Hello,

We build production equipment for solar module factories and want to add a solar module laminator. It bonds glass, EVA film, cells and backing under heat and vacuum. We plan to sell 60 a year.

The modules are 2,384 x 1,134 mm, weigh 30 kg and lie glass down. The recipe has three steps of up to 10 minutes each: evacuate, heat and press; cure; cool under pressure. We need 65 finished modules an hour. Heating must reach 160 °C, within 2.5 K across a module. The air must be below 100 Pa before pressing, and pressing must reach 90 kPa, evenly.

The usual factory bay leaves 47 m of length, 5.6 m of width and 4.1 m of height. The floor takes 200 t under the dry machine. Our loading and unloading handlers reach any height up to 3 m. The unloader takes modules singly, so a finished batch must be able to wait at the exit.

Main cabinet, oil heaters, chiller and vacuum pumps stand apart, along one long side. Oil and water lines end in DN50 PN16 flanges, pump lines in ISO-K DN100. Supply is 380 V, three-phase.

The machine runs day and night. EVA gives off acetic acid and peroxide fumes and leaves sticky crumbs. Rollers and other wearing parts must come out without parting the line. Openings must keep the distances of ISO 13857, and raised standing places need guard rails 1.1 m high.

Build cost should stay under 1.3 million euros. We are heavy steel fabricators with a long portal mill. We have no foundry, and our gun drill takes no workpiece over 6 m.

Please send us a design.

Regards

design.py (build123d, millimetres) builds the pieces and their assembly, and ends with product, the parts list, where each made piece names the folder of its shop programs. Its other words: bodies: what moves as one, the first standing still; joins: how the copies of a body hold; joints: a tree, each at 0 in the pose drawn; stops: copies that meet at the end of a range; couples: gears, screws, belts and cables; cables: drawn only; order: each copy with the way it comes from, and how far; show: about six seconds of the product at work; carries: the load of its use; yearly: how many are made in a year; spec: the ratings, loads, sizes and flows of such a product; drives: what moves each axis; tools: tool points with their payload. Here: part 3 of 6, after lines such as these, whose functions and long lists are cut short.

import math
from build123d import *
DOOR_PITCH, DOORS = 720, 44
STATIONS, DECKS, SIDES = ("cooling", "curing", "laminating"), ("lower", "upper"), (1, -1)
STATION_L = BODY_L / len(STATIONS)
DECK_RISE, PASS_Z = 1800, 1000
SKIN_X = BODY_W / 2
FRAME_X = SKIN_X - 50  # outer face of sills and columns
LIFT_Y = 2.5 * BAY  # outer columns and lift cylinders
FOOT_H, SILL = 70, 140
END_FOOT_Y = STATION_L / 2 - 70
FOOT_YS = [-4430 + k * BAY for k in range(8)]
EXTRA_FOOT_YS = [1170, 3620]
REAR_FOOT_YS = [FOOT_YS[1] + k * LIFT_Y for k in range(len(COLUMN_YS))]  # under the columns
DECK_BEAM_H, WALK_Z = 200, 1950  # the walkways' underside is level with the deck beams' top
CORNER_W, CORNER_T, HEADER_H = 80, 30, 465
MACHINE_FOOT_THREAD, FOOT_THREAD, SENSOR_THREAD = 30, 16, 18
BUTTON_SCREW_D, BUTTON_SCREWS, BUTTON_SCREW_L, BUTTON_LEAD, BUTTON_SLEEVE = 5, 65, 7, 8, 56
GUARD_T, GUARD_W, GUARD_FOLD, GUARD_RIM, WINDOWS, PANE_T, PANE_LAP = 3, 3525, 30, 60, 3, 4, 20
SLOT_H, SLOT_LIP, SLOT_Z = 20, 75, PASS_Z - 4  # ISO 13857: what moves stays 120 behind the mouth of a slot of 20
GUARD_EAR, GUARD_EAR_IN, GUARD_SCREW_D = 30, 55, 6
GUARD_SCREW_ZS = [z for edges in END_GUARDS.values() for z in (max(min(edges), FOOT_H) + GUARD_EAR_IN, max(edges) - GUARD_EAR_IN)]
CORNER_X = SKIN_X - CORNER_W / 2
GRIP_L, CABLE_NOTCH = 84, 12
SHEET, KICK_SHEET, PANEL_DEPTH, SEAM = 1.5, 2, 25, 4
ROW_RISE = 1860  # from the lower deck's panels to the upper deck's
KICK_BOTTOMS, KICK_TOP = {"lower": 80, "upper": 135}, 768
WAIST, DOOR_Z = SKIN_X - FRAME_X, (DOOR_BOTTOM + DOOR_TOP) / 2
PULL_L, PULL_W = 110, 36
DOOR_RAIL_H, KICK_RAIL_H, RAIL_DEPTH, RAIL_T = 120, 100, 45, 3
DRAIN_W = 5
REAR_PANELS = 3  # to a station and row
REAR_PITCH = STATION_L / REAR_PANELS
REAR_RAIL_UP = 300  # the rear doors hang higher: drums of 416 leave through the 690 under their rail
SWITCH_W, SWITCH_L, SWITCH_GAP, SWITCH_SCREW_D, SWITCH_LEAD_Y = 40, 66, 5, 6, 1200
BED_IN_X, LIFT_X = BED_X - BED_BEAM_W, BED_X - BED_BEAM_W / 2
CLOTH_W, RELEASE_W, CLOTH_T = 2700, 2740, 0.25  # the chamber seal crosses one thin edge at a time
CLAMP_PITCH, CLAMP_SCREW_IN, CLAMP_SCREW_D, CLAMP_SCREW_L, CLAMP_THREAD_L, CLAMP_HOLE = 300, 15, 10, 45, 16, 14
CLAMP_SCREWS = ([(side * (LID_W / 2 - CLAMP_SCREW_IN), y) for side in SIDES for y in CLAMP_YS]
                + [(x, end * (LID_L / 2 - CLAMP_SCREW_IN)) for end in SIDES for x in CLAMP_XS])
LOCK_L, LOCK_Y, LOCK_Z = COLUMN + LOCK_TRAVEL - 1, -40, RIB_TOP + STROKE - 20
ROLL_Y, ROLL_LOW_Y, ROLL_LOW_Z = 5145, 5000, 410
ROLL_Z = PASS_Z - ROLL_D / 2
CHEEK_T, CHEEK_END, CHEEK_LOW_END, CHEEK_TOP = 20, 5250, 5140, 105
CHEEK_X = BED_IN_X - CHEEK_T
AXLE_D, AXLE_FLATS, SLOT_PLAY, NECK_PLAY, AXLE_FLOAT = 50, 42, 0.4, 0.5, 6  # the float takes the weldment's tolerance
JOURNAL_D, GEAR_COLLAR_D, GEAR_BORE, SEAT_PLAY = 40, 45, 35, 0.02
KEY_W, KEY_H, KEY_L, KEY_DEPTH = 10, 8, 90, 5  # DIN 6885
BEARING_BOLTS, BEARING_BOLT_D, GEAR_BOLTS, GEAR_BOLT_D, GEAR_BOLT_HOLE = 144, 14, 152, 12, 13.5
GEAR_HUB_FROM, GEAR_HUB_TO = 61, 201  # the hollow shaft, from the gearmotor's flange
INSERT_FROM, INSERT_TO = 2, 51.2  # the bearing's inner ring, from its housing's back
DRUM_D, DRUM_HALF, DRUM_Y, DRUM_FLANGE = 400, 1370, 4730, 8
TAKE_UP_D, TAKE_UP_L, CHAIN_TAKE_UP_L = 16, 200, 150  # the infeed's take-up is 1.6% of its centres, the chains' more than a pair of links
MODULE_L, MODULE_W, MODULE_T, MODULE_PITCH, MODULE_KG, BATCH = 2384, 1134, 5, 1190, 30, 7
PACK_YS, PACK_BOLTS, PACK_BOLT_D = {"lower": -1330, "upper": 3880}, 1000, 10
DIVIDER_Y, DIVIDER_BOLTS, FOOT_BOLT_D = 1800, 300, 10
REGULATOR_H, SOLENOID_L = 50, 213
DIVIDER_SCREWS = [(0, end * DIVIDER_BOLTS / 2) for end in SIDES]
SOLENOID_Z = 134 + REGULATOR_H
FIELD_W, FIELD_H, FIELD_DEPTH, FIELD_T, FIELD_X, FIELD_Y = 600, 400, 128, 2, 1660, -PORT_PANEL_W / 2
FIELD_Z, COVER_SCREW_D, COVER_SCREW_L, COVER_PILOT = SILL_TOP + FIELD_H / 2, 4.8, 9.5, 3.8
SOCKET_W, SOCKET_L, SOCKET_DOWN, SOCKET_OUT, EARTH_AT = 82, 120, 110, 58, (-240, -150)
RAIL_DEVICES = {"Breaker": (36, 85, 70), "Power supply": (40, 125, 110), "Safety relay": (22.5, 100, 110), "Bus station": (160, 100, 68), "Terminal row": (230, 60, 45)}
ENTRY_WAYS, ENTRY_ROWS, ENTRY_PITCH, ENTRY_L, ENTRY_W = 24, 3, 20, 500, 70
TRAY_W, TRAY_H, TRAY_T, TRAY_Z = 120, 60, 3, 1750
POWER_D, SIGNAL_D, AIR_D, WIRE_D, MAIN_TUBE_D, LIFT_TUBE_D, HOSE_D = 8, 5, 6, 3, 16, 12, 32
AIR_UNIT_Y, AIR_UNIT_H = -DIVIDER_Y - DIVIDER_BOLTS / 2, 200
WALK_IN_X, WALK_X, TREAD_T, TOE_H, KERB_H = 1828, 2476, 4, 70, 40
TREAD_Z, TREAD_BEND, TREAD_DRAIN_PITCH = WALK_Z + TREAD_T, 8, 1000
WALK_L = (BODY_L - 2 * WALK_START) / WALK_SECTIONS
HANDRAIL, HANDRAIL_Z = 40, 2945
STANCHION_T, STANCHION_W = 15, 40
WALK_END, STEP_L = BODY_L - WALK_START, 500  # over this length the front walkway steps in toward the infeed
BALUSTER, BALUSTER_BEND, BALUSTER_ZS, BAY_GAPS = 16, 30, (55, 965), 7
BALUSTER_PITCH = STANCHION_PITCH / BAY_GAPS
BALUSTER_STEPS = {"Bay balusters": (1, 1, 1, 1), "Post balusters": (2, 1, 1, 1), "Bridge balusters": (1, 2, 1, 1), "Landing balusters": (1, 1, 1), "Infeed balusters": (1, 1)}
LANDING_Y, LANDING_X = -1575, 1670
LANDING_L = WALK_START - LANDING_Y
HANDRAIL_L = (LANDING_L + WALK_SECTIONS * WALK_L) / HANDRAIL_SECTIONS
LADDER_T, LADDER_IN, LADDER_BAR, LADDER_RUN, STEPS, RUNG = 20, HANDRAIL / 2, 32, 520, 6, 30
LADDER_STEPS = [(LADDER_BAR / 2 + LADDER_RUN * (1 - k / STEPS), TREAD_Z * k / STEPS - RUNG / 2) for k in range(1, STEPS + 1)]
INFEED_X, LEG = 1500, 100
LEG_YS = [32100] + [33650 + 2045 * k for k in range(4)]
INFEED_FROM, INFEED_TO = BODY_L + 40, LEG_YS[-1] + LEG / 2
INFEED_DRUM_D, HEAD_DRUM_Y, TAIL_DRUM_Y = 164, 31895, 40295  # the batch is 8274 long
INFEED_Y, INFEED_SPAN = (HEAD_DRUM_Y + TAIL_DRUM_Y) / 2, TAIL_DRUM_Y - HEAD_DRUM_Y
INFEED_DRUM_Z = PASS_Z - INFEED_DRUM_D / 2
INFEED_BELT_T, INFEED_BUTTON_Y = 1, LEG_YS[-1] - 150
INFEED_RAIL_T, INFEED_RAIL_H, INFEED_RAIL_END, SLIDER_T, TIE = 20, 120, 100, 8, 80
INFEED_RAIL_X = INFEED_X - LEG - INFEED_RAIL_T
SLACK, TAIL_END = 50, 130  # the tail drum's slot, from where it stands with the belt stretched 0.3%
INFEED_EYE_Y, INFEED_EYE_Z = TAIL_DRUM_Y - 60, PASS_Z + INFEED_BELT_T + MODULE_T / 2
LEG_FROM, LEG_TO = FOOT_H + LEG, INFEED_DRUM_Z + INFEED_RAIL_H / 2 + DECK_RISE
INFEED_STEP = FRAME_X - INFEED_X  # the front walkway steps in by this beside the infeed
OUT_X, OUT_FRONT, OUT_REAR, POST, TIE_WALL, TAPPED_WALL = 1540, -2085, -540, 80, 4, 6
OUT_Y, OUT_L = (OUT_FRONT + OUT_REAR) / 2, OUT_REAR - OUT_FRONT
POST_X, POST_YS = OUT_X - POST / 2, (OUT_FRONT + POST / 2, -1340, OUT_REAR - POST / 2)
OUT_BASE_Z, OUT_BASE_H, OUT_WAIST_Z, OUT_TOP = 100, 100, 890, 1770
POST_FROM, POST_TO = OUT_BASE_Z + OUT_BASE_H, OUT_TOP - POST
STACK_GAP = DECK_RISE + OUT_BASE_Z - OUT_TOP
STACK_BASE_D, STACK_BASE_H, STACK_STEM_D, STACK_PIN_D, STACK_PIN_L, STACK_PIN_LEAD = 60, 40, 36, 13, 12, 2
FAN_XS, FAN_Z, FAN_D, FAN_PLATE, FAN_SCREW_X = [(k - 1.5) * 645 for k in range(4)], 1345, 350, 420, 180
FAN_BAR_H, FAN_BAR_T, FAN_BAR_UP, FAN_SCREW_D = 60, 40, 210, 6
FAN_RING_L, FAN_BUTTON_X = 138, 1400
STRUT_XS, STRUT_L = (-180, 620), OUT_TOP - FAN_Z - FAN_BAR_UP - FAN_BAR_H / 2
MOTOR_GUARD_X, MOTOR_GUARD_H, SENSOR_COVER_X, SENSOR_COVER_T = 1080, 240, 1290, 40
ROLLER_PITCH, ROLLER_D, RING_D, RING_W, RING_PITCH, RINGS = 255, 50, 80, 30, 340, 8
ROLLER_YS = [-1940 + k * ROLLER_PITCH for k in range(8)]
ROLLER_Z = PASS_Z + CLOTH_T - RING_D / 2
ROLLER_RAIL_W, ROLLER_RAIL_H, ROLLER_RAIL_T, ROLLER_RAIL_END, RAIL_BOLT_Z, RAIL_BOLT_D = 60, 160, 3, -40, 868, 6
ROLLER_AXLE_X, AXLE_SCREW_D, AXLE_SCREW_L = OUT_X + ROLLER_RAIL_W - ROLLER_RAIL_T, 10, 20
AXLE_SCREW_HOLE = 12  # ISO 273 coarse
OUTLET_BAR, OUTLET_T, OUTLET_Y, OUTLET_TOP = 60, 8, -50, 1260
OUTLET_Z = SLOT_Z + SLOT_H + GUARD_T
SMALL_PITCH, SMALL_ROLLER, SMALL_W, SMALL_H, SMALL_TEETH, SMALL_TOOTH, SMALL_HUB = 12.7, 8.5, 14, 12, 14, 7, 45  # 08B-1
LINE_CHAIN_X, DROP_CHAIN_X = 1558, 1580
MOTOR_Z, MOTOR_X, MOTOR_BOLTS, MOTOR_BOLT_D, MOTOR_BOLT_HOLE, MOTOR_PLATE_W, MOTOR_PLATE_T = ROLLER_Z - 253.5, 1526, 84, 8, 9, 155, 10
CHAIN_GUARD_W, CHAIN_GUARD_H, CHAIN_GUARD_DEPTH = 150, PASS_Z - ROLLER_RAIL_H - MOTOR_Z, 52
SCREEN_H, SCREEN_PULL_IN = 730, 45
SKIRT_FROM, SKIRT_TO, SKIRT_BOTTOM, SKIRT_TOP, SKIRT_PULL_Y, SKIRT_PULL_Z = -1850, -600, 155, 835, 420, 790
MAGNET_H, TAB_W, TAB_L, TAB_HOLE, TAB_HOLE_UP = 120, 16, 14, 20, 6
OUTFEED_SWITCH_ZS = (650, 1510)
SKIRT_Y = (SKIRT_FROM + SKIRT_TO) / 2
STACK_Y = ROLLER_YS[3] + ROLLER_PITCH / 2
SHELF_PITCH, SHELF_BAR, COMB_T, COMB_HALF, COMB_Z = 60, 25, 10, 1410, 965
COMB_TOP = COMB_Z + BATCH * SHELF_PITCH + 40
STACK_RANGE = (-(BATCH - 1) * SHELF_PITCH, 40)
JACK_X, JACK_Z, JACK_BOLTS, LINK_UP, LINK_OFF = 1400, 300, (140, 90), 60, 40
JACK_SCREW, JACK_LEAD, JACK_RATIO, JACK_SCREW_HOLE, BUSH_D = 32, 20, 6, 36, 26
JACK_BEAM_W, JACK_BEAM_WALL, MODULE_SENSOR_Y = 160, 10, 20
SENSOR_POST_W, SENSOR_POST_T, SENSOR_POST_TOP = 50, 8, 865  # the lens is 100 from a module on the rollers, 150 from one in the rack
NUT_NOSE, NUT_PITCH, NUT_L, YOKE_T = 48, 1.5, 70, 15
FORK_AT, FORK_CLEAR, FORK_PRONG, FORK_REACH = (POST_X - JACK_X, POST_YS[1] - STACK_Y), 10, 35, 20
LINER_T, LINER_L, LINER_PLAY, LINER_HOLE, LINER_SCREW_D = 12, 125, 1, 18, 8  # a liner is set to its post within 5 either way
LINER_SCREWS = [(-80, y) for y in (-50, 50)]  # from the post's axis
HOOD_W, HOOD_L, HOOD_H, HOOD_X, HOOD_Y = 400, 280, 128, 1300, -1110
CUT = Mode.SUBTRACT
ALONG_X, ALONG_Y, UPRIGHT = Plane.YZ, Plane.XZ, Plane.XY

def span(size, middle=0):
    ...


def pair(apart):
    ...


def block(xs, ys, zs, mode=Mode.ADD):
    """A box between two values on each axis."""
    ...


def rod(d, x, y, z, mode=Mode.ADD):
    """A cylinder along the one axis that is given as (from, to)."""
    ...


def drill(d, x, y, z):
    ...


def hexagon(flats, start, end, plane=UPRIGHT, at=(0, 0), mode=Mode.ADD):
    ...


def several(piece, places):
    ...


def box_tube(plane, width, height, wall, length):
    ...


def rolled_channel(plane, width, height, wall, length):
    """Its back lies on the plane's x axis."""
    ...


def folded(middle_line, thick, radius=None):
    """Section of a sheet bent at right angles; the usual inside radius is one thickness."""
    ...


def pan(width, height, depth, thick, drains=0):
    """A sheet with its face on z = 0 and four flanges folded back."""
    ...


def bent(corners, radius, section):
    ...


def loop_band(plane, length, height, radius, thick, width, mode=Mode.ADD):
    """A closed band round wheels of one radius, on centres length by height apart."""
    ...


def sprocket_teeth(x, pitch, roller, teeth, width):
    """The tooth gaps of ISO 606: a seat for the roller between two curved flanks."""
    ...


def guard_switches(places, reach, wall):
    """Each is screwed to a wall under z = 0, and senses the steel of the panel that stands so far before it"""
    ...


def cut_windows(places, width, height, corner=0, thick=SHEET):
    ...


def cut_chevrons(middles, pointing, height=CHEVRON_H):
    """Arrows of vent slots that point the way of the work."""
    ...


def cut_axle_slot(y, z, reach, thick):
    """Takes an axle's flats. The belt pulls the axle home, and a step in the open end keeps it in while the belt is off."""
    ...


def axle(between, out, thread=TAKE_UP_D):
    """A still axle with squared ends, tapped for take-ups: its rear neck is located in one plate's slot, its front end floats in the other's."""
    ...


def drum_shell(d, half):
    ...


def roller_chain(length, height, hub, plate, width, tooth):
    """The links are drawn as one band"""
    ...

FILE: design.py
def make_bearing_insert():
    with BuildPart() as ring:
        rod(51.8, 0, 0, (INSERT_FROM, INSERT_TO))
        drill(JOURNAL_D, 0, 0, (INSERT_FROM, INSERT_TO))
    return ring.part


def worm_gearmotor(size, stand_off, bolts, thread, hole, motor_d, motor_l, bore):
    """Flange on x = 0, case toward -x, motor hanging below the worm."""
    with BuildPart() as case:
        with BuildSketch(ALONG_X):
            RectangleRounded(bolts + 3 * thread, bolts + 3 * thread, thread)
            with GridLocations(bolts, bolts, 2, 2):
                Circle(hole / 2, mode=CUT)
        extrude(amount=-1.5 * thread)
        rod(1.4 * size, (-stand_off, 0), 0, 0)
        with BuildSketch(ALONG_X.offset(-stand_off)):
            with Locations((0.18 * size, 0)):
                RectangleRounded(2.6 * size, 2.3 * size, 0.3 * size)
        extrude(amount=0.72 * size, both=True)
        rod(0.8 * motor_d, -stand_off, size, (-size, -1.6 * size))
        with BuildSketch(Plane((-stand_off, size, -1.6 * size))):  # finned stator
            Circle(0.44 * motor_d)
            with PolarLocations(0.45 * motor_d, 20):
                Rectangle(0.09 * motor_d, 4)
        extrude(amount=-0.7 * motor_l)
        rod(motor_d, -stand_off, size, (-1.6 * size - 0.7 * motor_l, -1.6 * size - motor_l))
        block(span(90, -stand_off), (size, size + 0.75 * motor_d), span(90, -1.6 * size - 0.3 * motor_l))  # terminal box
        drill(bore, (-2 * stand_off, 0), 0, 0)
    return case.part


def make_belt_gearmotor():
    return worm_gearmotor(90, (GEAR_HUB_FROM + GEAR_HUB_TO) / 2, GEAR_BOLTS, GEAR_BOLT_D, GEAR_BOLT_HOLE, 195, 330, 50.1)


def make_belt_gearmotor_hub():
    with BuildPart() as hub:
        rod(50, (-GEAR_HUB_TO, -GEAR_HUB_FROM), 0, 0)
        drill(GEAR_BORE, (-GEAR_HUB_TO, -GEAR_HUB_FROM), 0, 0)
        block((-GEAR_HUB_TO, -GEAR_HUB_FROM), span(KEY_W + 0.02), (0, GEAR_BORE / 2 + 3.3), CUT)
    return hub.part


def make_solar_module():
    with BuildPart() as module:
        block(span(MODULE_L), span(MODULE_W), (0, MODULE_T))
    return module.part


# ======== Hydraulics and controls
def make_power_pack():
    with BuildPart() as pack:
        block(span(SILL), span(PACK_BOLTS + 40), (0, 10))
        block((-165, 65), (-470, 20), (10, 330))  # tank
        rod(50, -60, -380, (330, 370))  # filler
        block((-140, 20), (20, 100), (10, 280))  # pump carrier with relief valve
        rod(63, (20, 50), 60, 230)  # gauge
        rod(70, -60, -120, (330, 385))  # return filter
        rod(230, -50, (100, 470), 150)  # motor
        block(span(110, -60), (200, 310), (250, 320))
        for y in span(PACK_BOLTS):
            drill(PACK_BOLT_D + 1, 0, y, (0, 10))
    return pack.part


def make_flow_divider():
    """Four gear sections under a 4/3 solenoid valve. The regulators between them pass 15 L/min up and 10 down: 20 mm/s, however many lids move."""
    screws, valve_z = make_bolts(FOOT_BOLT_D, 20, DIVIDER_SCREWS), 100 + REGULATOR_H
    with BuildPart() as divider:
        block(span(60), span(DIVIDER_BOLTS + 30), (0, 10))
        block(span(70), span(250), (10, 100))
        for k in range(4):
            block(span(84), span(50, (k - 1.5) * 60), (10, 110))
        block(span(46), span(90), (100, valve_z))
        rod(22, 0, span(170), 100 + REGULATOR_H / 2)
        block(span(46), span(65), (valve_z, valve_z + 58))
        rod(44, 0, span(SOLENOID_L), SOLENOID_Z)
        add(Pos(Z=10) * screws)
    return divider.part


def make_field_box():
    with BuildPart() as box:
        add(pan(FIELD_W, FIELD_H, FIELD_DEPTH, FIELD_T))
        drill(COVER_PILOT, span(FIELD_W), 0, 8 - FIELD_DEPTH)
        block(span(ENTRY_L), (0, FIELD_H / 2), span(ENTRY_W, -FIELD_DEPTH / 2), CUT)
        block((0, FIELD_W / 2), span(SOCKET_L, -SOCKET_DOWN), span(SOCKET_W, -SOCKET_OUT), CUT)
    return box.part


def make_field_box_cover():
    width = FIELD_W + 2 * FIELD_T + 0.4
    with BuildPart() as cover:
        add(pan(width, FIELD_H + 2 * FIELD_T + 0.4, 20, FIELD_T))
        drill(5.5, span(width), 0, -8 - 2 * FIELD_T)
    return cover.part


def make_cable_entry():
    with BuildPart() as entry:
        block(span(ENTRY_L + 20), span(ENTRY_W + 16), (0, 10))
        block(span(ENTRY_L), span(ENTRY_W), (-FIELD_T, 0))
        block(span(ENTRY_L + 1), span(ENTRY_W + 1), (-FIELD_T - 2, -FIELD_T))
        with GridLocations(ENTRY_PITCH, ENTRY_PITCH, ENTRY_WAYS, ENTRY_ROWS):
            Hole(7)
    return entry.part


def make_supply_socket():
    """Takes the plug of the main cabinet's cables, power in one insert and signals in the other; its frame snaps into the box's wall at z = 0."""
    with BuildPart() as socket:
        with BuildSketch():
            RectangleRounded(SOCKET_W + 8, SOCKET_L + 28, 5)
        extrude(amount=4)
        block(span(SOCKET_W + 7), span(SOCKET_L + 8), (4, 29))
        block(span(SOCKET_W), span(SOCKET_L), (-20, 0))
        block(span(SOCKET_W + 1), span(SOCKET_L + 1), (-FIELD_T - 2, -FIELD_T))  # barbs
        for y in span(SOCKET_L - 30):  # pegs for the plug's levers
            rod(5, span(SOCKET_W + 17), y, 18)
        for x in span(SOCKET_W / 2 + 4):
            block(span(34, x), span(SOCKET_L - 10), (10, 29), CUT)
    return socket.part


def make_earth_stud():
    """A weld stud with the earth wire's lug under its nut."""
    with BuildPart() as earth:
        rod(6, 0, 0, (0, 20))
        rod(14, 0, 0, (0, 5))
        block(span(7), (0, 22), (4, 5))
        hexagon(10, 5, 10)
    return earth.part


def make_cord_grip():
    """Holds the infeed's or outfeed's cables where they leave the body; its foot, on x = 0, is welded to the corner post."""
    with BuildPart() as grip:
        block((0, GRIP_L), span(CORNER_T - 4 * TIE_WALL), span(28))
        block((4, GRIP_L - 8), span(CORNER_T), span(POWER_D + 0.4), CUT)
    return grip.part


def make_cable_tray():
    return rolled_channel(ALONG_Y, TRAY_W, TRAY_H, TRAY_T, STATION_L)


def make_air_unit():
    """Filter and regulator under the manifold for the valves' pilot air."""
    with BuildPart() as unit:
        rod(10, 0, 0, (-12, 0))
        rod(46, 0, 0, (0, AIR_UNIT_H - 90))
        block(span(60), span(60), (AIR_UNIT_H - 90, AIR_UNIT_H))
        rod(40, (-50, 0), 0, AIR_UNIT_H - 60)  # gauge
        rod(22, 0, (-70, 0), AIR_UNIT_H - 60)  # plug for the works' air
        drill(10, 0, (-70, 0), AIR_UNIT_H - 60)
    return unit.part


def make_din_rail():
    """EN 60715, 35 x 7.5; its flanges' face lies on z = 0."""
    with BuildPart() as rail:
        block(span(FIELD_W - 60), span(35), (-1, 0))
        block(span(FIELD_W - 60), span(27), (-7.5, 0))
        block(span(FIELD_W - 60), span(25), (-6.5, 0), CUT)
    return rail.part


def rail_device(width, height, depth):
    with BuildPart() as device:
        block(span(width), span(height), (-4, 0.7 * depth))
        block(span(width), span(height / 2), (0, depth))
        block(span(width), span(35.1), (-1.02, 0), CUT)
        block(span(width), span(33.4), (-4, 0), CUT)
    return device.part


def make_breaker():
    return rail_device(*RAIL_DEVICES["Breaker"])


def make_power_supply():
    return rail_device(*RAIL_DEVICES["Power supply"])


def make_bus_station():
    return rail_device(*RAIL_DEVICES["Bus station"])


def make_safety_relay():
    return rail_device(*RAIL_DEVICES["Safety relay"])


def make_terminal_row():
    return rail_device(*RAIL_DEVICES["Terminal row"])


def make_stop_button():
    """A slim box that holds its own contacts; two screws fix it on a flat face, at z = 0, and its cable leaves at the back."""
    with BuildPart() as button:
        with BuildSketch():
            RectangleRounded(84, 40, 6)
        extrude(amount=30)
        rod(22, 0, 0, (30, 40))
        rod(38, 0, 0, (40, 52))
        fillet(button.edges().group_by(Axis.Z)[-1], 6)
        rod(BUTTON_LEAD - 0.4, 0, 0, (-BUTTON_SLEEVE, 0))  # its cable's sleeve
        for x in span(BUTTON_SCREWS):
            rod(BUTTON_SCREW_D, x, 0, (-BUTTON_SCREW_L, 0))
            drill(9.5, x, 0, (28, 30))
            hexagon(4, 25, 28, at=(x, 0), mode=CUT)
    return button.part


def make_light_sensor():
    """A threaded barrel with its lock nut on z = 0 and its lens looking up."""
    with BuildPart() as sensor:
        rod(SENSOR_THREAD, 0, 0, (-15, 35))
        hexagon(22, 0, 4)
        drill(13, 0, 0, (34, 35))
    return sensor.part


# ======== Walkways and ladders
def tread(width, length):
    """A tray whose toe board lies at x = 0."""
    mid, bays = TREAD_T / 2, math.ceil(length / TREAD_DRAIN_PITCH)
    with BuildPart() as tray:
        with BuildSketch(ALONG_Y):
            add(folded([(mid - width, KERB_H), (mid - width, mid), (-mid, mid), (-mid, TOE_H)], TREAD_T, TREAD_BEND))
        extrude(amount=length / 2, both=True)
        with Locations((-width / 2, 0)):
            with GridLocations(width, length / bays, 2, bays - 1):  # drain slots
                Box(4 * TREAD_BEND, 2 * DRAIN_W, 4 * TREAD_BEND, mode=CUT)
    return tray.part


def make_walkway():
    return tread(WALK_X - WALK_IN_X, WALK_L)


def make_infeed_walkway():
    """A flat ear, in place of the toe board's first stretch, fills the corner where the walkway steps in."""
    start, bend = -WALK_L / 2, TREAD_BEND + TREAD_T
    with BuildPart() as tray:
        add(make_walkway())
        block((-2 * bend, 0), (start, start + STEP_L + 2 * DRAIN_W), (0, TOE_H), CUT)
        with BuildSketch():
            Polygon((-2 * bend, start), (INFEED_STEP, start), (0, start + STEP_L), (-2 * bend, start + STEP_L), align=None)
        extrude(amount=TREAD_T)
    return tray.part


def make_step_guard():
    """Stands along that ear's edge; its upper corners enter the two handrails."""
    length, height = math.hypot(INFEED_STEP, STEP_L) + HANDRAIL / 2, HANDRAIL_Z - TREAD_T - TREAD_Z
    gap = (length - 2 * STANCHION_W - BALUSTER) / 2
    with BuildPart() as guard:
        with BuildSketch(ALONG_X) as outline:
            Rectangle(length, height, align=(Align.CENTER, Align.MIN))
            chamfer(outline.vertices().group_by(Axis.Y)[0], HANDRAIL / 2)
            with Locations(*[(y, TOE_H) for y in span(gap + BALUSTER)]):
                RectangleRounded(gap, height - TOE_H - HANDRAIL, TREAD_BEND, align=(Align.CENTER, Align.MIN), mode=CUT)
        extrude(amount=STANCHION_T / 2, both=True)
    return guard.part


def make_landing():
    return tread(WALK_X - LANDING_X, LANDING_L)


def walk_bracket(reach):
    """The origin lies under the toe board."""
    post = HANDRAIL_Z - WALK_Z
    with BuildPart() as bracket:
        with BuildSketch(ALONG_Y):
            Polygon((-reach, 0), (-reach, -DECK_BEAM_H), (0, -35), (0, 0), align=None)
            Polygon((35 - reach, -35), (35 - reach, 45 - DECK_BEAM_H), (-0.25 * reach, -35), align=None, mode=CUT)
            Polygon((0, -35), (STANCHION_W, -20), (STANCHION_W, post), (0, post), align=None)
        extrude(amount=STANCHION_T / 2, both=True)
    return bracket.part


def make_stanchion():  # post and bracket are cut as one plate
    return walk_bracket(WALK_X - SKIN_X)


def make_landing_bracket():
    return walk_bracket(WALK_X - OUT_X)


def handrail(length):
    """A channel, open below."""
    return rolled_channel(ALONG_Y.reverse(), HANDRAIL, HANDRAIL, TREAD_T, length)


def make_handrail():
    return handrail(HANDRAIL_L)


def make_infeed_handrail():
    return handrail(WALK_L - STEP_L)


def baluster_run(kind):
    """One bar gives up to five balusters, with a double step past a stanchion; handrail and toe board hide its bends"""
    steps = BALUSTER_STEPS[kind]
    return [(0, (sum(steps[:k]) - sum(steps) / 2) * BALUSTER_PITCH, z) for k in range(len(steps) + 1) for z in sorted(BALUSTER_ZS, reverse=k % 2)]


def balusters(kind):
    with BuildSketch() as section:
        Rectangle(BALUSTER, BALUSTER)
    return bent(baluster_run(kind), BALUSTER_BEND, section.sketch)


def make_bay_balusters():
    return balusters("Bay balusters")


def make_post_balusters():
    return balusters("Post balusters")


def make_bridge_balusters():
    return balusters("Bridge balusters")


def make_landing_balusters():
    return balusters("Landing balusters")


def make_infeed_balusters():
    return balusters("Infeed balusters")


def make_ladder_side():
    """Stringer, handrail and their ties, cut as one plate; it leans on the walkway's end at y = 0"""
    post, top = LADDER_BAR / 2, HANDRAIL_Z - LADDER_BAR / 2
    foot, knee, head = (post + LADDER_RUN, LADDER_BAR), (LADDER_RUN, LADDER_STEPS[2][1]), (post + 75, top)
    bars = [(foot, LADDER_STEPS[-1]), (LADDER_STEPS[-1], (post, top)), ((post, top), head), (head, knee), (knee, foot)]
    for y, z in LADDER_STEPS[1:]:
        far = head if z > knee[1] else foot
        bars.append(((y, z), (knee[0] + (far[0] - knee[0]) * (z - knee[1]) / (far[1] - knee[1]), z)))
    with BuildPart() as side:
        with BuildSketch(ALONG_X):
            for start, end in bars:
                SlotCenterPoint((Vector(start) + Vector(end)) / 2, end, LADDER_BAR)
            with Locations((foot[0], 12)):
                Rectangle(80, 24)
            with Locations((0, WALK_Z - 20)):  # lug under the tread
                Rectangle(LADDER_BAR + 8, 40, align=(Align.MAX, Align.CENTER))
                Rectangle(LADDER_BAR, 40)
        extrude(amount=LADDER_T / 2, both=True)
    return side.part


def make_outfeed_rung():
    return box_tube(ALONG_X, RUNG, RUNG, 3, WALK_X - LANDING_X - 2 * LADDER_IN - LADDER_T)


def make_infeed_rung():
    return box_tube(ALONG_X, RUNG, RUNG, 3, WALK_X - WALK_IN_X - 2 * LADDER_IN - LADDER_T)


# ======== Infeed
def make_infeed_sill():
    with BuildPart() as sill:
        add(box_tube(ALONG_Y, LEG, LEG, 6, INFEED_TO - INFEED_FROM))
        for y in LEG_YS:
            drill(FOOT_THREAD, 0, y - (INFEED_FROM + INFEED_TO) / 2, (-LEG / 2, 0))
    return sill.part


def make_infeed_leg():
    return box_tube(UPRIGHT, LEG, LEG, 5, LEG_TO - LEG_FROM)


def make_infeed_tie():
    return box_tube(ALONG_X, TIE, TIE, 4, 2 * (INFEED_X - LEG))


def make_infeed_deck_beam():
    return box_tube(ALONG_Y, SKIN_X - FRAME_X, DECK_BEAM_H, 5, INFEED_TO - INFEED_FROM)


def make_infeed_rail():
    """The head drum lifts out of its slot; the tail drum slides in its own. An ear holds the eye that sees each module come on."""
    tail, top = INFEED_SPAN / 2, INFEED_RAIL_H / 2
    eye_y, eye_z, through = INFEED_EYE_Y - INFEED_Y, INFEED_EYE_Z - INFEED_DRUM_Z, span(INFEED_RAIL_T)
    with BuildPart() as rail:
        block(through, (-tail - INFEED_RAIL_END, tail + TAIL_END), span(INFEED_RAIL_H))
        block(through, span(AXLE_FLATS + SLOT_PLAY, -tail), (-AXLE_FLATS / 2, top), CUT)
        cut_axle_slot(tail - SLACK, 0, SLACK + TAIL_END, INFEED_RAIL_T)
        with BuildSketch(ALONG_X):
            SlotCenterPoint((eye_y, (top + eye_z) / 2), (eye_y, eye_z), 50)
        extrude(amount=INFEED_RAIL_T / 2, both=True)
        drill(SENSOR_THREAD, through, eye_y, eye_z)  # M18 x 1
        for y in span(BUTTON_SCREWS, INFEED_BUTTON_Y - INFEED_Y):  # for a stop button's screws and cable
            drill(BUTTON_SCREW_D, through, y, 0)
        drill(BUTTON_LEAD, through, INFEED_BUTTON_Y - INFEED_Y, 0)
    return rail.part


def make_slider_bearer():
    return box_tube(ALONG_X, TIE, TIE, 4, 2 * INFEED_RAIL_X)

def make_slider_bed():
    with BuildPart() as bed:
        block(span(2 * DRUM_HALF), span(INFEED_SPAN - 200 - SLACK, -SLACK / 2), (-SLIDER_T, 0))
        with Locations(*[(0, y - INFEED_Y) for y in LEG_YS]):
            with GridLocations(600, 0, 5, 1):  # for plug welds to the bearers, and first for slings
                Hole(10)
    return bed.part


def make_infeed_axle():
    return axle(2 * INFEED_RAIL_X, INFEED_RAIL_T)


def make_infeed_drum():
    return drum_shell(INFEED_DRUM_D, DRUM_HALF)


def make_infeed_belt():
    with BuildPart() as belt:
        loop_band(ALONG_X, INFEED_SPAN, 0, INFEED_DRUM_D / 2, INFEED_BELT_T, CLOTH_W)
    return belt.part


# ======== Outfeed
def mitre(*corners):
    """Trims a tube of the side frame to its outline."""
    with BuildSketch(ALONG_X) as outline:
        Polygon(*corners, align=None)
    extrude(outline.sketch, POST, both=True, mode=Mode.INTERSECT)


def mitre_rail(outer_z):
    mitre((-OUT_L / 2, outer_z), (OUT_L / 2, outer_z), (OUT_L / 2 - POST, -outer_z), (POST - OUT_L / 2, -outer_z))


def make_outfeed_sill():
    with BuildPart() as sill:
        add(box_tube(ALONG_Y, POST, OUT_BASE_H, 6, OUT_L))
        mitre_rail(-OUT_BASE_H / 2)
        for y in POST_YS:
            drill(FOOT_THREAD, 0, y - OUT_Y, (-OUT_BASE_H / 2, 0))
        for y in span(2 * SKIRT_PULL_Y, SKIRT_Y):  # for the skirt's tabs
            drill(TAB_HOLE, span(POST), y - OUT_Y, SKIRT_BOTTOM + TAB_HOLE_UP - OUT_BASE_Z - OUT_BASE_H / 2)
    return sill.part


def make_stacking_foot():
    """Welded between the two outfeed frames; its pin finds the upper one."""
    with BuildPart() as foot:
        rod(STACK_BASE_D, 0, 0, (-STACK_GAP, STACK_BASE_H - STACK_GAP))
        rod(STACK_STEM_D, 0, 0, (-STACK_GAP, 0))
        rod(STACK_PIN_D, 0, 0, (0, STACK_PIN_L))
        chamfer(foot.edges().group_by(Axis.Z)[-1], STACK_PIN_LEAD)
    return foot.part


def make_outfeed_post():
    with BuildPart() as post:
        add(box_tube(UPRIGHT.offset((POST_TO - POST_FROM) / 2), POST, POST, TAPPED_WALL, POST_TO - POST_FROM))
        drill(RAIL_BOLT_D, span(POST), 0, RAIL_BOLT_Z - POST_FROM)
        for z in OUTFEED_SWITCH_ZS:
            drill(SWITCH_SCREW_D, span(POST), 0, z - POST_FROM)
    return post.part


def make_outfeed_switches():
    """Those of one side's skirt and screen are drawn as one piece"""
    return guard_switches([(0, z) for z in OUTFEED_SWITCH_ZS], PANEL_DEPTH - SHEET, TAPPED_WALL)


def make_outfeed_corner_post():
    """Its mitres close the ends of sill and head rail; its outer face looks to -y."""
    height = POST_TO - POST_FROM
    with BuildPart() as post:
        add(box_tube(UPRIGHT.offset(height / 2), POST, POST, TAPPED_WALL, height + 2 * OUT_BASE_H))
        mitre((-POST / 2, -OUT_BASE_H), (POST / 2, 0), (POST / 2, height), (-POST / 2, height + POST))
        drill(RAIL_BOLT_D, span(POST), 0, RAIL_BOLT_Z - POST_FROM)
    return post.part


def make_outfeed_head_rail():
    with BuildPart() as rail:
        add(box_tube(ALONG_Y, POST, POST, TIE_WALL, OUT_L))
        mitre_rail(POST / 2)
    return rail.part


def make_outfeed_tie():
    return box_tube(ALONG_X, POST, OUT_BASE_H, TIE_WALL, 2 * (OUT_X - POST))


def make_outfeed_head_tie():
    return box_tube(ALONG_X, POST, POST, TIE_WALL, 2 * (OUT_X - POST))


def make_screw_tie():
    """Steadies the tops of the stacker's screws."""
    with BuildPart() as tie:
        add(make_outfeed_head_tie())
        for x in (-JACK_X, JACK_X):
            drill(JACK_SCREW_HOLE, x, 0, (-POST, 0))
            drill(BUSH_D, x, 0, (0, POST))
    return tie.part


def make_screw_bush():
    with BuildPart() as bush:
        rod(BUSH_D + 0.05, 0, 0, (-12, 0))  # s7, for a reamed hole
        rod(32, 0, 0, (0, 3))
        Hole(10.03)
    return bush.part


def make_screw_hood():
    return pan(HOOD_W, HOOD_L, HOOD_H, SHEET)


def make_fan_bar():
    with BuildPart() as bar:
        add(box_tube(ALONG_X, FAN_BAR_T, FAN_BAR_H, TAPPED_WALL, 2 * OUT_X))
        for fan_x in FAN_XS:
            for x in span(2 * FAN_SCREW_X, fan_x):
                drill(FAN_SCREW_D, x, (-FAN_BAR_T, 0), 0)
        for x in span(BUTTON_SCREWS, -FAN_BUTTON_X):  # for a stop button's screws and cable
            drill(BUTTON_SCREW_D, x, (-FAN_BAR_T, 0), 0)
        drill(BUTTON_LEAD, -FAN_BUTTON_X, span(FAN_BAR_T), 0)
    return bar.part


def make_fan_strut():
    return box_tube(UPRIGHT, 60, FAN_BAR_T, 4, STRUT_L)


def make_fan_housing():
    """Wall plate on z = 0, with its ring, a wire guard on either face and the motor's stator."""
    with BuildPart() as housing:
        block(span(FAN_PLATE), span(2 * FAN_BAR_UP + 40), (0, 3))
        rod(FAN_D + 4, 0, 0, (-FAN_RING_L, 0))
        drill(FAN_D, 0, 0, (-FAN_RING_L, 3))
        with BuildSketch(UPRIGHT, UPRIGHT.offset(-FAN_RING_L)):
            for r in range(160, 30, -24):
                Circle(r + 1)
                Circle(r - 1, mode=CUT)
            for angle in (45, -45):
                Rectangle(FAN_D + 10, 6, rotation=angle)
        extrude(amount=2)
        rod(20, 0, 0, (-100, 2))
        with GridLocations(2 * FAN_SCREW_X, 2 * FAN_BAR_UP, 2, 2):
            Hole(FAN_SCREW_D / 2 + 0.5)
    return housing.part


def make_fan_rotor():
    with BuildPart() as rotor:
        with Locations((0, 0, -60)):
            with PolarLocations(105, 5):
                Box(150, 130, 3, rotation=(30, 0, 0))
        rod(FAN_D - 10, 0, 0, (-110, -10), Mode.INTERSECT)
        rod(150, 0, 0, (-130, -12))
        drill(20.1, 0, 0, (-100, 0))
    return rotor.part


def roller_rail(side):
    """A channel with its web at x = 0 and its top at z = 0; it hides the rollers' chain, and their axles, screwed to both rails, tie the two together."""
    mid, length = ROLLER_RAIL_T / 2, ROLLER_RAIL_END - OUT_FRONT
    web, lip, floor = -side * mid, side * (mid - ROLLER_RAIL_W), mid - ROLLER_RAIL_H
    with BuildPart() as rail:
        with BuildSketch(ALONG_Y):
            add(folded([(-side * ROLLER_RAIL_W, -mid), (web, -mid), (web, floor), (lip, floor), (lip, RAIL_BOLT_Z - PASS_Z + 12)], ROLLER_RAIL_T))
        extrude(amount=length, dir=(0, 1, 0))
        for y in ROLLER_YS:
            drill(AXLE_SCREW_HOLE, span(2 * ROLLER_RAIL_T), y - OUT_FRONT, ROLLER_Z - PASS_Z)
        block(span(2 * ROLLER_RAIL_W), (-CORNER_T - SLOT_LIP - SEAM - OUT_FRONT, length), (SLOT_Z - GUARD_T - SEAM - PASS_Z, 0), CUT)  # under the end guard's lip
        if side > 0:
            for y in POST_YS:  # its lip is bolted to the posts through these
                drill(RAIL_BOLT_D + 1, (-ROLLER_RAIL_W, 0), y - OUT_FRONT, RAIL_BOLT_Z - PASS_Z)
                drill(25, (-ROLLER_RAIL_T, 0), y - OUT_FRONT, RAIL_BOLT_Z - PASS_Z)
            block((-ROLLER_RAIL_W, -10), span(90, ROLLER_YS[0] - OUT_FRONT), (-ROLLER_RAIL_H, -ROLLER_RAIL_H / 2), CUT)  # for the motor's chain
            with BuildSketch(Plane((-2 * ROLLER_RAIL_T, 0, -ROLLER_RAIL_H / 2))):  # a folded tab shuts its open end
                Circle(2 * ROLLER_RAIL_T)
                Rectangle(ROLLER_RAIL_W, ROLLER_RAIL_W, align=(Align.MIN, Align.MAX), mode=Mode.INTERSECT)
                Circle(ROLLER_RAIL_T, mode=CUT)
                with Locations((0, -ROLLER_RAIL_T)):
                    Rectangle(ROLLER_RAIL_W - 2 * ROLLER_RAIL_T, ROLLER_RAIL_T, align=Align.MAX)
            extrude(amount=ROLLER_RAIL_H / 2 - 2 * ROLLER_RAIL_T, both=True)
    return rail.part


def make_chain_rail():
    return roller_rail(1)


def make_roller_rail():
    return roller_rail(-1)


def make_chain_guard():
    """Hangs under the chain rail, round about the motor's sprocket at the origin."""
    with BuildPart() as guard:
        rod(CHAIN_GUARD_W, 0, 0, (0, SHEET))
        block(span(CHAIN_GUARD_W), (0, CHAIN_GUARD_H), (0, SHEET))
    return guard.part


def make_chain_guard_rim():
    """Closes the guard all round, to within 4 of the motor plate."""
    with BuildPart() as rim:
        for width, how in ((CHAIN_GUARD_W, Mode.ADD), (CHAIN_GUARD_W - 2 * SHEET, CUT)):
            rod(width, 0, 0, (-CHAIN_GUARD_DEPTH, 0), how)
            block(span(width), (0, CHAIN_GUARD_H), (-CHAIN_GUARD_DEPTH, 0), how)
    return rim.part


def make_outlet_frame():
    """Spans the way out of the body, over the roller rails' ends."""
    width, height = 2 * (OUT_X + ROLLER_RAIL_W), OUTLET_TOP - OUTLET_Z
    with BuildPart() as frame:
        with BuildSketch(ALONG_Y):
            Rectangle(width, height, align=(Align.CENTER, Align.MIN))
            RectangleRounded(width - 2 * OUTLET_BAR, 2 * (height - OUTLET_BAR), OUTLET_T, mode=CUT)
        extrude(amount=OUTLET_T / 2, both=True)
    return frame.part


def make_roller_axle():
    with BuildPart() as shaft:
        rod(20, span(2 * ROLLER_AXLE_X), 0, 0)
        for end in SIDES:
            drill(AXLE_SCREW_D, (end * ROLLER_AXLE_X, end * (ROLLER_AXLE_X - AXLE_SCREW_L)), 0, 0)
    return shaft.part


def make_roller_tube():
    ends = span(2 * DROP_CHAIN_X + 20)
    with BuildPart() as tube:
        rod(ROLLER_D, (ends[0], OUT_X), 0, 0)
        rod(SMALL_HUB, (OUT_X, ends[1]), 0, 0)
        for x in (LINE_CHAIN_X, DROP_CHAIN_X):
            sprocket_teeth(x, SMALL_PITCH, SMALL_ROLLER, SMALL_TEETH, SMALL_TOOTH)
        drill(20.1, ends, 0, 0)
    return tube.part


def make_roller_rings():
    with BuildPart() as rings:
        with GridLocations(RING_PITCH, 0, RINGS, 1):
            Cylinder(RING_D / 2, RING_W, rotation=(0, 90, 0))
        drill(ROLLER_D, span(RINGS * RING_PITCH), 0, 0)
    return rings.part


def make_line_chain():  # the sag of its lower run keeps it taut
    return roller_chain(ROLLER_YS[-1] - ROLLER_YS[0], 0, SMALL_HUB, SMALL_H, SMALL_W, SMALL_TOOTH)


def make_motor_chain():
    return roller_chain(ROLLER_Z - MOTOR_Z, 0, SMALL_HUB, SMALL_H, SMALL_W, SMALL_TOOTH)


def make_motor_plate():
    """The origin lies on the gearmotor's axis."""
    front = OUT_FRONT + POST - ROLLER_YS[0]
    with BuildPart() as plate:
        block((0, MOTOR_PLATE_T), (front, front + MOTOR_PLATE_W), (POST_FROM - MOTOR_Z, PASS_Z - ROLLER_RAIL_H - MOTOR_Z))
        drill(70, (0, MOTOR_PLATE_T), 0, 0)
        for y in span(MOTOR_BOLTS):
            for z in span(MOTOR_BOLTS):
                drill(MOTOR_BOLT_HOLE, (0, MOTOR_PLATE_T), y, z)
    return plate.part


def make_roller_gearmotor():
    return worm_gearmotor(50, 90, MOTOR_BOLTS, MOTOR_BOLT_D, MOTOR_BOLT_D, 140, 230, 25.1)


def make_roller_gearmotor_shaft():  # with its sprocket
    x = DROP_CHAIN_X - MOTOR_X
    with BuildPart() as shaft:
        rod(25, (-126, x), 0, 0)
        rod(SMALL_HUB, (x - 22, x + 8), 0, 0)
        sprocket_teeth(x, SMALL_PITCH, SMALL_ROLLER, SMALL_TEETH, SMALL_TOOTH)
    return shaft.part


def make_motor_guard():
    return pan(380, MOTOR_GUARD_H, 70, SHEET)


def make_sensor_cover():
    return pan(380, 84, SENSOR_COVER_T, SHEET)


def make_jack_beam():
    with BuildPart() as beam:
        add(box_tube(ALONG_X, JACK_BEAM_W, JACK_Z - POST_FROM, JACK_BEAM_WALL, 2 * OUT_X))
        for x in (-JACK_X, JACK_X):
            for way in SIDES:
                drill(FOOT_BOLT_D, x + way * JACK_BOLTS[0] / 2, way * JACK_BOLTS[1] / 2, (0, JACK_Z))
    return beam.part


def make_sensor_post():
    """Stands against the jack beam's side, and holds the module sensor between two rollers; its top lies on z = 0"""
    mid = SENSOR_POST_T / 2
    back = JACK_BEAM_W / 2 + mid - MODULE_SENSOR_Y
    with BuildPart() as post:
        with BuildSketch(ALONG_X):
            add(folded([(back, POST_FROM + 2 * JACK_BEAM_WALL - SENSOR_POST_TOP), (back, -mid), (-SENSOR_POST_W / 2, -mid)], SENSOR_POST_T, 1.5 * SENSOR_POST_T))
        extrude(amount=SENSOR_POST_W / 2, both=True)
        drill(SENSOR_THREAD, 0, 0, (-SENSOR_POST_T, 0))  # M18 x 1
    return post.part


def make_jack():
    """It only presses down; two of its four foot bolts are drawn"""
    with BuildPart() as case:
        block(span(JACK_BOLTS[0] + 30), span(JACK_BOLTS[1] + 40), (0, 10))
        block(span(110), span(120), (10, 110))
        rod(80, 0, 0, (110, 150))
        drill(JACK_SCREW + 0.1, 0, 0, (20, 150))
        drill(25.1, span(110), -LINK_OFF, LINK_UP)
        drill(58, 0, 0, span(24, LINK_UP))
        for way in SIDES:
            drill(11, way * JACK_BOLTS[0] / 2, way * JACK_BOLTS[1] / 2, (0, 10))
    return case.part


def make_motor_jack():
    with BuildPart() as case:
        add(make_jack())
        rod(90, 0, (55, 100), 60)
        rod(175, 0, (100, 400), 60)
        rod(80, 0, (400, 470), 60)  # encoder and limit switches
        block(span(90), (170, 260), (120, 180))
    return case.part


def make_jack_link_shaft():
    with BuildPart() as shaft:
        rod(25, span(2 * JACK_X + 100), 0, 0)
        rod(50, span(2 * JACK_X - 200), 0, 0)
    return shaft.part


def make_jack_screw():
    with BuildPart() as screw:
        rod(JACK_SCREW, 0, 0, (20, POST_TO - JACK_Z))
        rod(20, 0, 0, (20, OUT_TOP + 20 - JACK_Z))
        rod(54, 0, 0, span(22, LINK_UP))  # worm wheel
        for z in (STACK_RANGE[0] - NUT_L - 8, STACK_RANGE[1] + YOKE_T + 8):  # stop collars
            rod(NUT_NOSE - 4, 0, 0, span(16, COMB_TOP - JACK_Z + z))
    return screw.part


def make_jack_nut():
    with BuildPart() as nut:
        rod(62, 0, 0, (-NUT_L, 0))
        rod(NUT_NOSE, 0, 0, (0, YOKE_T))
        drill(JACK_SCREW + 0.1, 0, 0, (-NUT_L, YOKE_T))
    return nut.part


def make_stacker_comb():
    """One slot for each module of a batch; a rubber coat spares the glass."""
    with BuildPart() as comb:
        block(span(2 * COMB_HALF), span(COMB_T), (0, COMB_TOP - COMB_Z))
        for k in range(BATCH):
            block(span(CLOTH_W + 20), span(COMB_T), (k * SHELF_PITCH + SHELF_BAR, (k + 1) * SHELF_PITCH), CUT)
    return comb.part


def make_stacker_yoke():
    """Hangs both combs on a ball nut at the origin; its fork stands well clear round the middle post, and carries the liner"""
    gap = POST + 2 * FORK_CLEAR
    with BuildPart() as yoke:
        with BuildSketch():
            Rectangle(110, 2 * ROLLER_PITCH + 60)
            with Locations(FORK_AT):
                with Locations((FORK_REACH, 0)):
                    Rectangle(LINER_L, gap + 2 * FORK_PRONG, align=(Align.MAX, Align.CENTER))
                Rectangle(gap, gap, mode=CUT)
                with Locations(*LINER_SCREWS):
                    Circle(LINER_SCREW_D / 2, mode=CUT)
            Circle(NUT_NOSE / 2, mode=CUT)  # M48 x 1.5, with thread locker; the nut's shoulder takes the load
        extrude(amount=YOKE_T / 2, both=True)
    return yoke.part


def make_fork_liner():
    """Runs on two sides of the post, at the origin, and is set to it before its screws are tightened. Its root stays clear: the ball screws place the rack across the line"""
    gap = POST + 2 * FORK_CLEAR
    with BuildPart() as liner:
        with BuildSketch():
            with Locations((FORK_REACH, 0)):
                RectangleRounded(LINER_L, gap + 2 * FORK_PRONG, 5, align=(Align.MAX, Align.CENTER))
            RectangleRounded(gap, POST + 2 * LINER_PLAY, 5, mode=CUT)
            with Locations(*LINER_SCREWS):
                Circle(LINER_HOLE / 2, mode=CUT)
        extrude(amount=LINER_T)
    return liner.part


def make_outfeed_screen():
    with BuildPart() as panel:
        add(pan(OUT_L, SCREEN_H, PANEL_DEPTH, SHEET, drains=1))
        cut_chevrons((-350, 0, 350), -1, 400)
        cut_windows([(x, 0) for x in span(OUT_L - 2 * SCREEN_PULL_IN)], PULL_W - 6, PULL_L - 6)
    return panel.part


def make_outfeed_skirt():
    """Two tabs stand in the sill, and a magnet holds the top"""
    bottom = (SKIRT_BOTTOM - SKIRT_TOP) / 2
    with BuildPart() as panel:
        add(pan(SKIRT_TO - SKIRT_FROM, SKIRT_TOP - SKIRT_BOTTOM, PANEL_DEPTH, SHEET, drains=1))
        cut_windows([(x, SKIRT_PULL_Z - (SKIRT_TOP + SKIRT_BOTTOM) / 2) for x in span(2 * SKIRT_PULL_Y)], PULL_L - 6, PULL_W - 6)
        for x in span(2 * SKIRT_PULL_Y):
            block(span(TAB_W, x), (bottom, bottom + SHEET), (-PANEL_DEPTH - TAB_L, -PANEL_DEPTH))
    return panel.part


def recessed_pull():
    with BuildPart() as pull:
        with BuildSketch():
            RectangleRounded(PULL_L, PULL_W, 4)
        extrude(amount=2)
        block(span(PULL_L - 6.2), span(PULL_W - 6.2), (-18, 0))
        block(span(30), span(PULL_W - 5), (-SHEET - 2, -SHEET))  # barbs
        block(span(PULL_L - 10), span(PULL_W - 10), (-16, 2), CUT)
    return pull.part


def make_screen_pulls():
    """The two of a panel are drawn as one piece"""
    return several(recessed_pull(), [Location(place, 90) for place in pair(OUT_L - 2 * SCREEN_PULL_IN)])


def make_skirt_pulls():
    """The two of a panel are drawn as one piece"""
    return several(recessed_pull(), pair(2 * SKIRT_PULL_Y))


def make_panel_magnet():
    with BuildPart() as magnet:
        block(span(40), span(MAGNET_H), (0, PANEL_DEPTH - SHEET))
    return magnet.part


# ======== Fasteners, set with medium thread locker
HEXAGON_HEADS = {6: (10, 4), 8: (13, 5.3), 10: (16, 6.4), 12: (18, 7.5), 14: (21, 8.8), 16: (24, 10)}  # ISO 4017
WASHERS = {6: (18, 1.6), 8: (30, 2), 10: (30, 2.5)}  # wide ones
BOLTS = {  # thread, length, places and washer: the screws of one flange, frame or row are drawn as one piece
    "Bearing bolt": (BEARING_BOLT_D, 35, pair(BEARING_BOLTS)),
    "Gearmotor bolt": (GEAR_BOLT_D, 35, [(x, y) for x in span(GEAR_BOLTS) for y in span(GEAR_BOLTS)]),
    "Chain take-up": (TAKE_UP_D, CHAIN_TAKE_UP_L, pair(2 * CHEEK_X + CHEEK_T)),
    "Pack bolt": (PACK_BOLT_D, 20, pair(PACK_BOLTS)),
    "Rail bolt": (RAIL_BOLT_D, 10, [(y - OUT_Y, 0) for y in POST_YS]),
    "Take-up screw": (TAKE_UP_D, TAKE_UP_L, pair(2 * INFEED_RAIL_X + INFEED_RAIL_T)),
    "Axle screw": (AXLE_SCREW_D, AXLE_SCREW_L, [(y - STACK_Y, 0) for y in ROLLER_YS]),
    "Jack bolt": (FOOT_BOLT_D, 20, [(side * JACK_X + x, y) for side in SIDES for x, y in zip(*map(span, JACK_BOLTS))]),
    "Motor bolt": (MOTOR_BOLT_D, 20, [(x, y) for x in span(MOTOR_BOLTS) for y in span(MOTOR_BOLTS)]),
    "Fan screw": (FAN_SCREW_D, 10, [(x, y) for fan_x in FAN_XS for x in span(2 * FAN_SCREW_X, fan_x) for y in span(2 * FAN_BAR_UP)]),
    "Clamp screw": (CLAMP_SCREW_D, CLAMP_SCREW_L, CLAMP_SCREWS, WASHERS[CLAMP_SCREW_D]),
    "Guard screw": (GUARD_SCREW_D, 12, [(side * CORNER_X, z) for side in SIDES for z in GUARD_SCREW_ZS], WASHERS[GUARD_SCREW_D]),
    "Liner screw": (LINER_SCREW_D, 25, LINER_SCREWS, WASHERS[LINER_SCREW_D]),
}


def make_bolt(d, length, washer=(0, 0)):
    """Its head, or the washer under it, bears on z = 0."""
    (flats, height), (washer_d, seat) = HEXAGON_HEADS[d], washer
    with BuildPart() as bolt:
        rod(d, 0, 0, (seat - length, 0))
        if seat:
            rod(washer_d, 0, 0, (0, seat))
        hexagon(flats, seat, seat + height)
    return bolt.part


def make_bolts(d, length, places, washer=(0, 0)):
    return several(make_bolt(d, length, washer), places)


def make_cover_screw():
    """A pan-head tapping screw."""
    with BuildPart() as screw:
        rod(COVER_SCREW_D, 0, 0, (-COVER_SCREW_L, 0))
        chamfer(screw.edges().group_by(Axis.Z)[0], 1.9)
        rod(9.1, 0, 0, (0, 4))
        fillet(screw.edges().group_by(Axis.Z)[-1], 1.5)
        hexagon(4, 1.5, 4, mode=CUT)
    return screw.part


# ======== Where each copy stands
UP, DOWN, FRONT, REAR, ENTRY, EXIT = (0, 0, 1), (0, 0, -1), (1, 0, 0), (-1, 0, 0), (0, 1, 0), (0, -1, 0)
RISE = {deck: k * DECK_RISE for k, deck in enumerate(DECKS)}
ROW = {deck: k * ROW_RISE for k, deck in enumerate(DECKS)}
STATION_Y = {station: (k + 0.5) * STATION_L for k, station in enumerate(STATIONS)}
CHAMBERS = [(station, deck) for station in STATIONS for deck in DECKS]
COLD_CHAMBERS, HOT_CHAMBERS, FIRST_CHAMBERS = CHAMBERS[:2], CHAMBERS[2:], CHAMBERS[4:]


def at(x, y, z, turn=0):
    return Location((x, y, z), (0, 0, turn))


def on_side(side, x, y, z):
    """Turned half round for the rear side."""
    return at(side * x, y, z, 90 - 90 * side)


def facing(way, x, y, z, x_dir=None):
    return Plane(origin=(x, y, z), x_dir=x_dir, z_dir=way).location


def on_wall(side, x, y, z):
    return facing((side, 0, 0), side * x, y, z, (0, side, 0))


def each_station(places):
    return {(station, k): Pos(Y=STATION_Y[station]) * place for station in STATIONS for k, place in enumerate(places)}


def each_chamber(places, chambers=CHAMBERS):
    return {(station, deck, k): Pos(0, STATION_Y[station], RISE[deck]) * place for station, deck in chambers for k, place in enumerate(places)}


def each_deck(places, rise=RISE):
    return {(deck, k): Pos(Z=rise[deck]) * place for deck in DECKS for k, place in enumerate(places)}


def once(places):
    return {(k,): place for k, place in enumerate(places)}


def rail_rows(x, z):
    return each_station([on_side(side, x, 0, z + rise) for side in SIDES for rise in ROW.values()])


def kick_row(side, deck, ys):
    return once([on_wall(side, SKIN_X, y, ROW[deck] + (KICK_TOP + KICK_BOTTOMS[deck]) / 2) for y in ys])


def in_rail(side, z):
    return on_wall(side, FRAME_X + RAIL_T, 0, z)


def foot_ys(station, side):
    between = FOOT_YS + EXTRA_FOOT_YS if side > 0 else REAR_FOOT_YS
    return [-END_FOOT_Y] * (side > 0 or station == STATIONS[0]) + between + [END_FOOT_Y] * (station == STATIONS[-1])


def middles(ys):
    return [(a + b) / 2 for a, b in zip(ys, ys[1:])]


DOOR_YS = [(k + 0.5) * DOOR_PITCH for k in range(DOORS)]
SERVICE_POINTS = [middle + y for middle in STATION_Y.values() for y in (-STATION_L / 2, LOCK_Y - LIFT_Y, -LIFT_Y, DIVIDER_Y, LIFT_Y, STATION_L / 2)]
SERVICE_DOOR_YS = [y for y in DOOR_YS if any(abs(y - point) <= DOOR_PITCH / 2 for point in SERVICE_POINTS)]
KICK_YS = middles(DOOR_YS)[::2]
SERVICE_PANEL_YS = KICK_YS[::7]  # at the stations' ends
REAR_YS = [(k + 0.5) * REAR_PITCH for k in range(REAR_PANELS * len(STATIONS))]
PORT_PANEL_YS = REAR_YS[1::REAR_PANELS]
PLAIN_REAR_YS = [y for y in REAR_YS if y not in PORT_PANEL_YS]
KICK_RAIL_Z = KICK_TOP - KICK_SHEET - KICK_RAIL_H / 2
DOOR_RAIL_ZS = {1: DOOR_Z, -1: DOOR_Z + REAR_RAIL_UP}
IDLERS = [at(0, -ROLL_LOW_Y, ROLL_LOW_Z), at(0, ROLL_Y, ROLL_Z), at(0, ROLL_LOW_Y, ROLL_LOW_Z)]
DRIVE_ROLLER, GEARMOTOR, BEARING = at(0, -ROLL_Y, ROLL_Z), at(-BED_IN_X, -ROLL_Y, ROLL_Z), on_wall(1, BED_IN_X, -ROLL_Y, ROLL_Z)
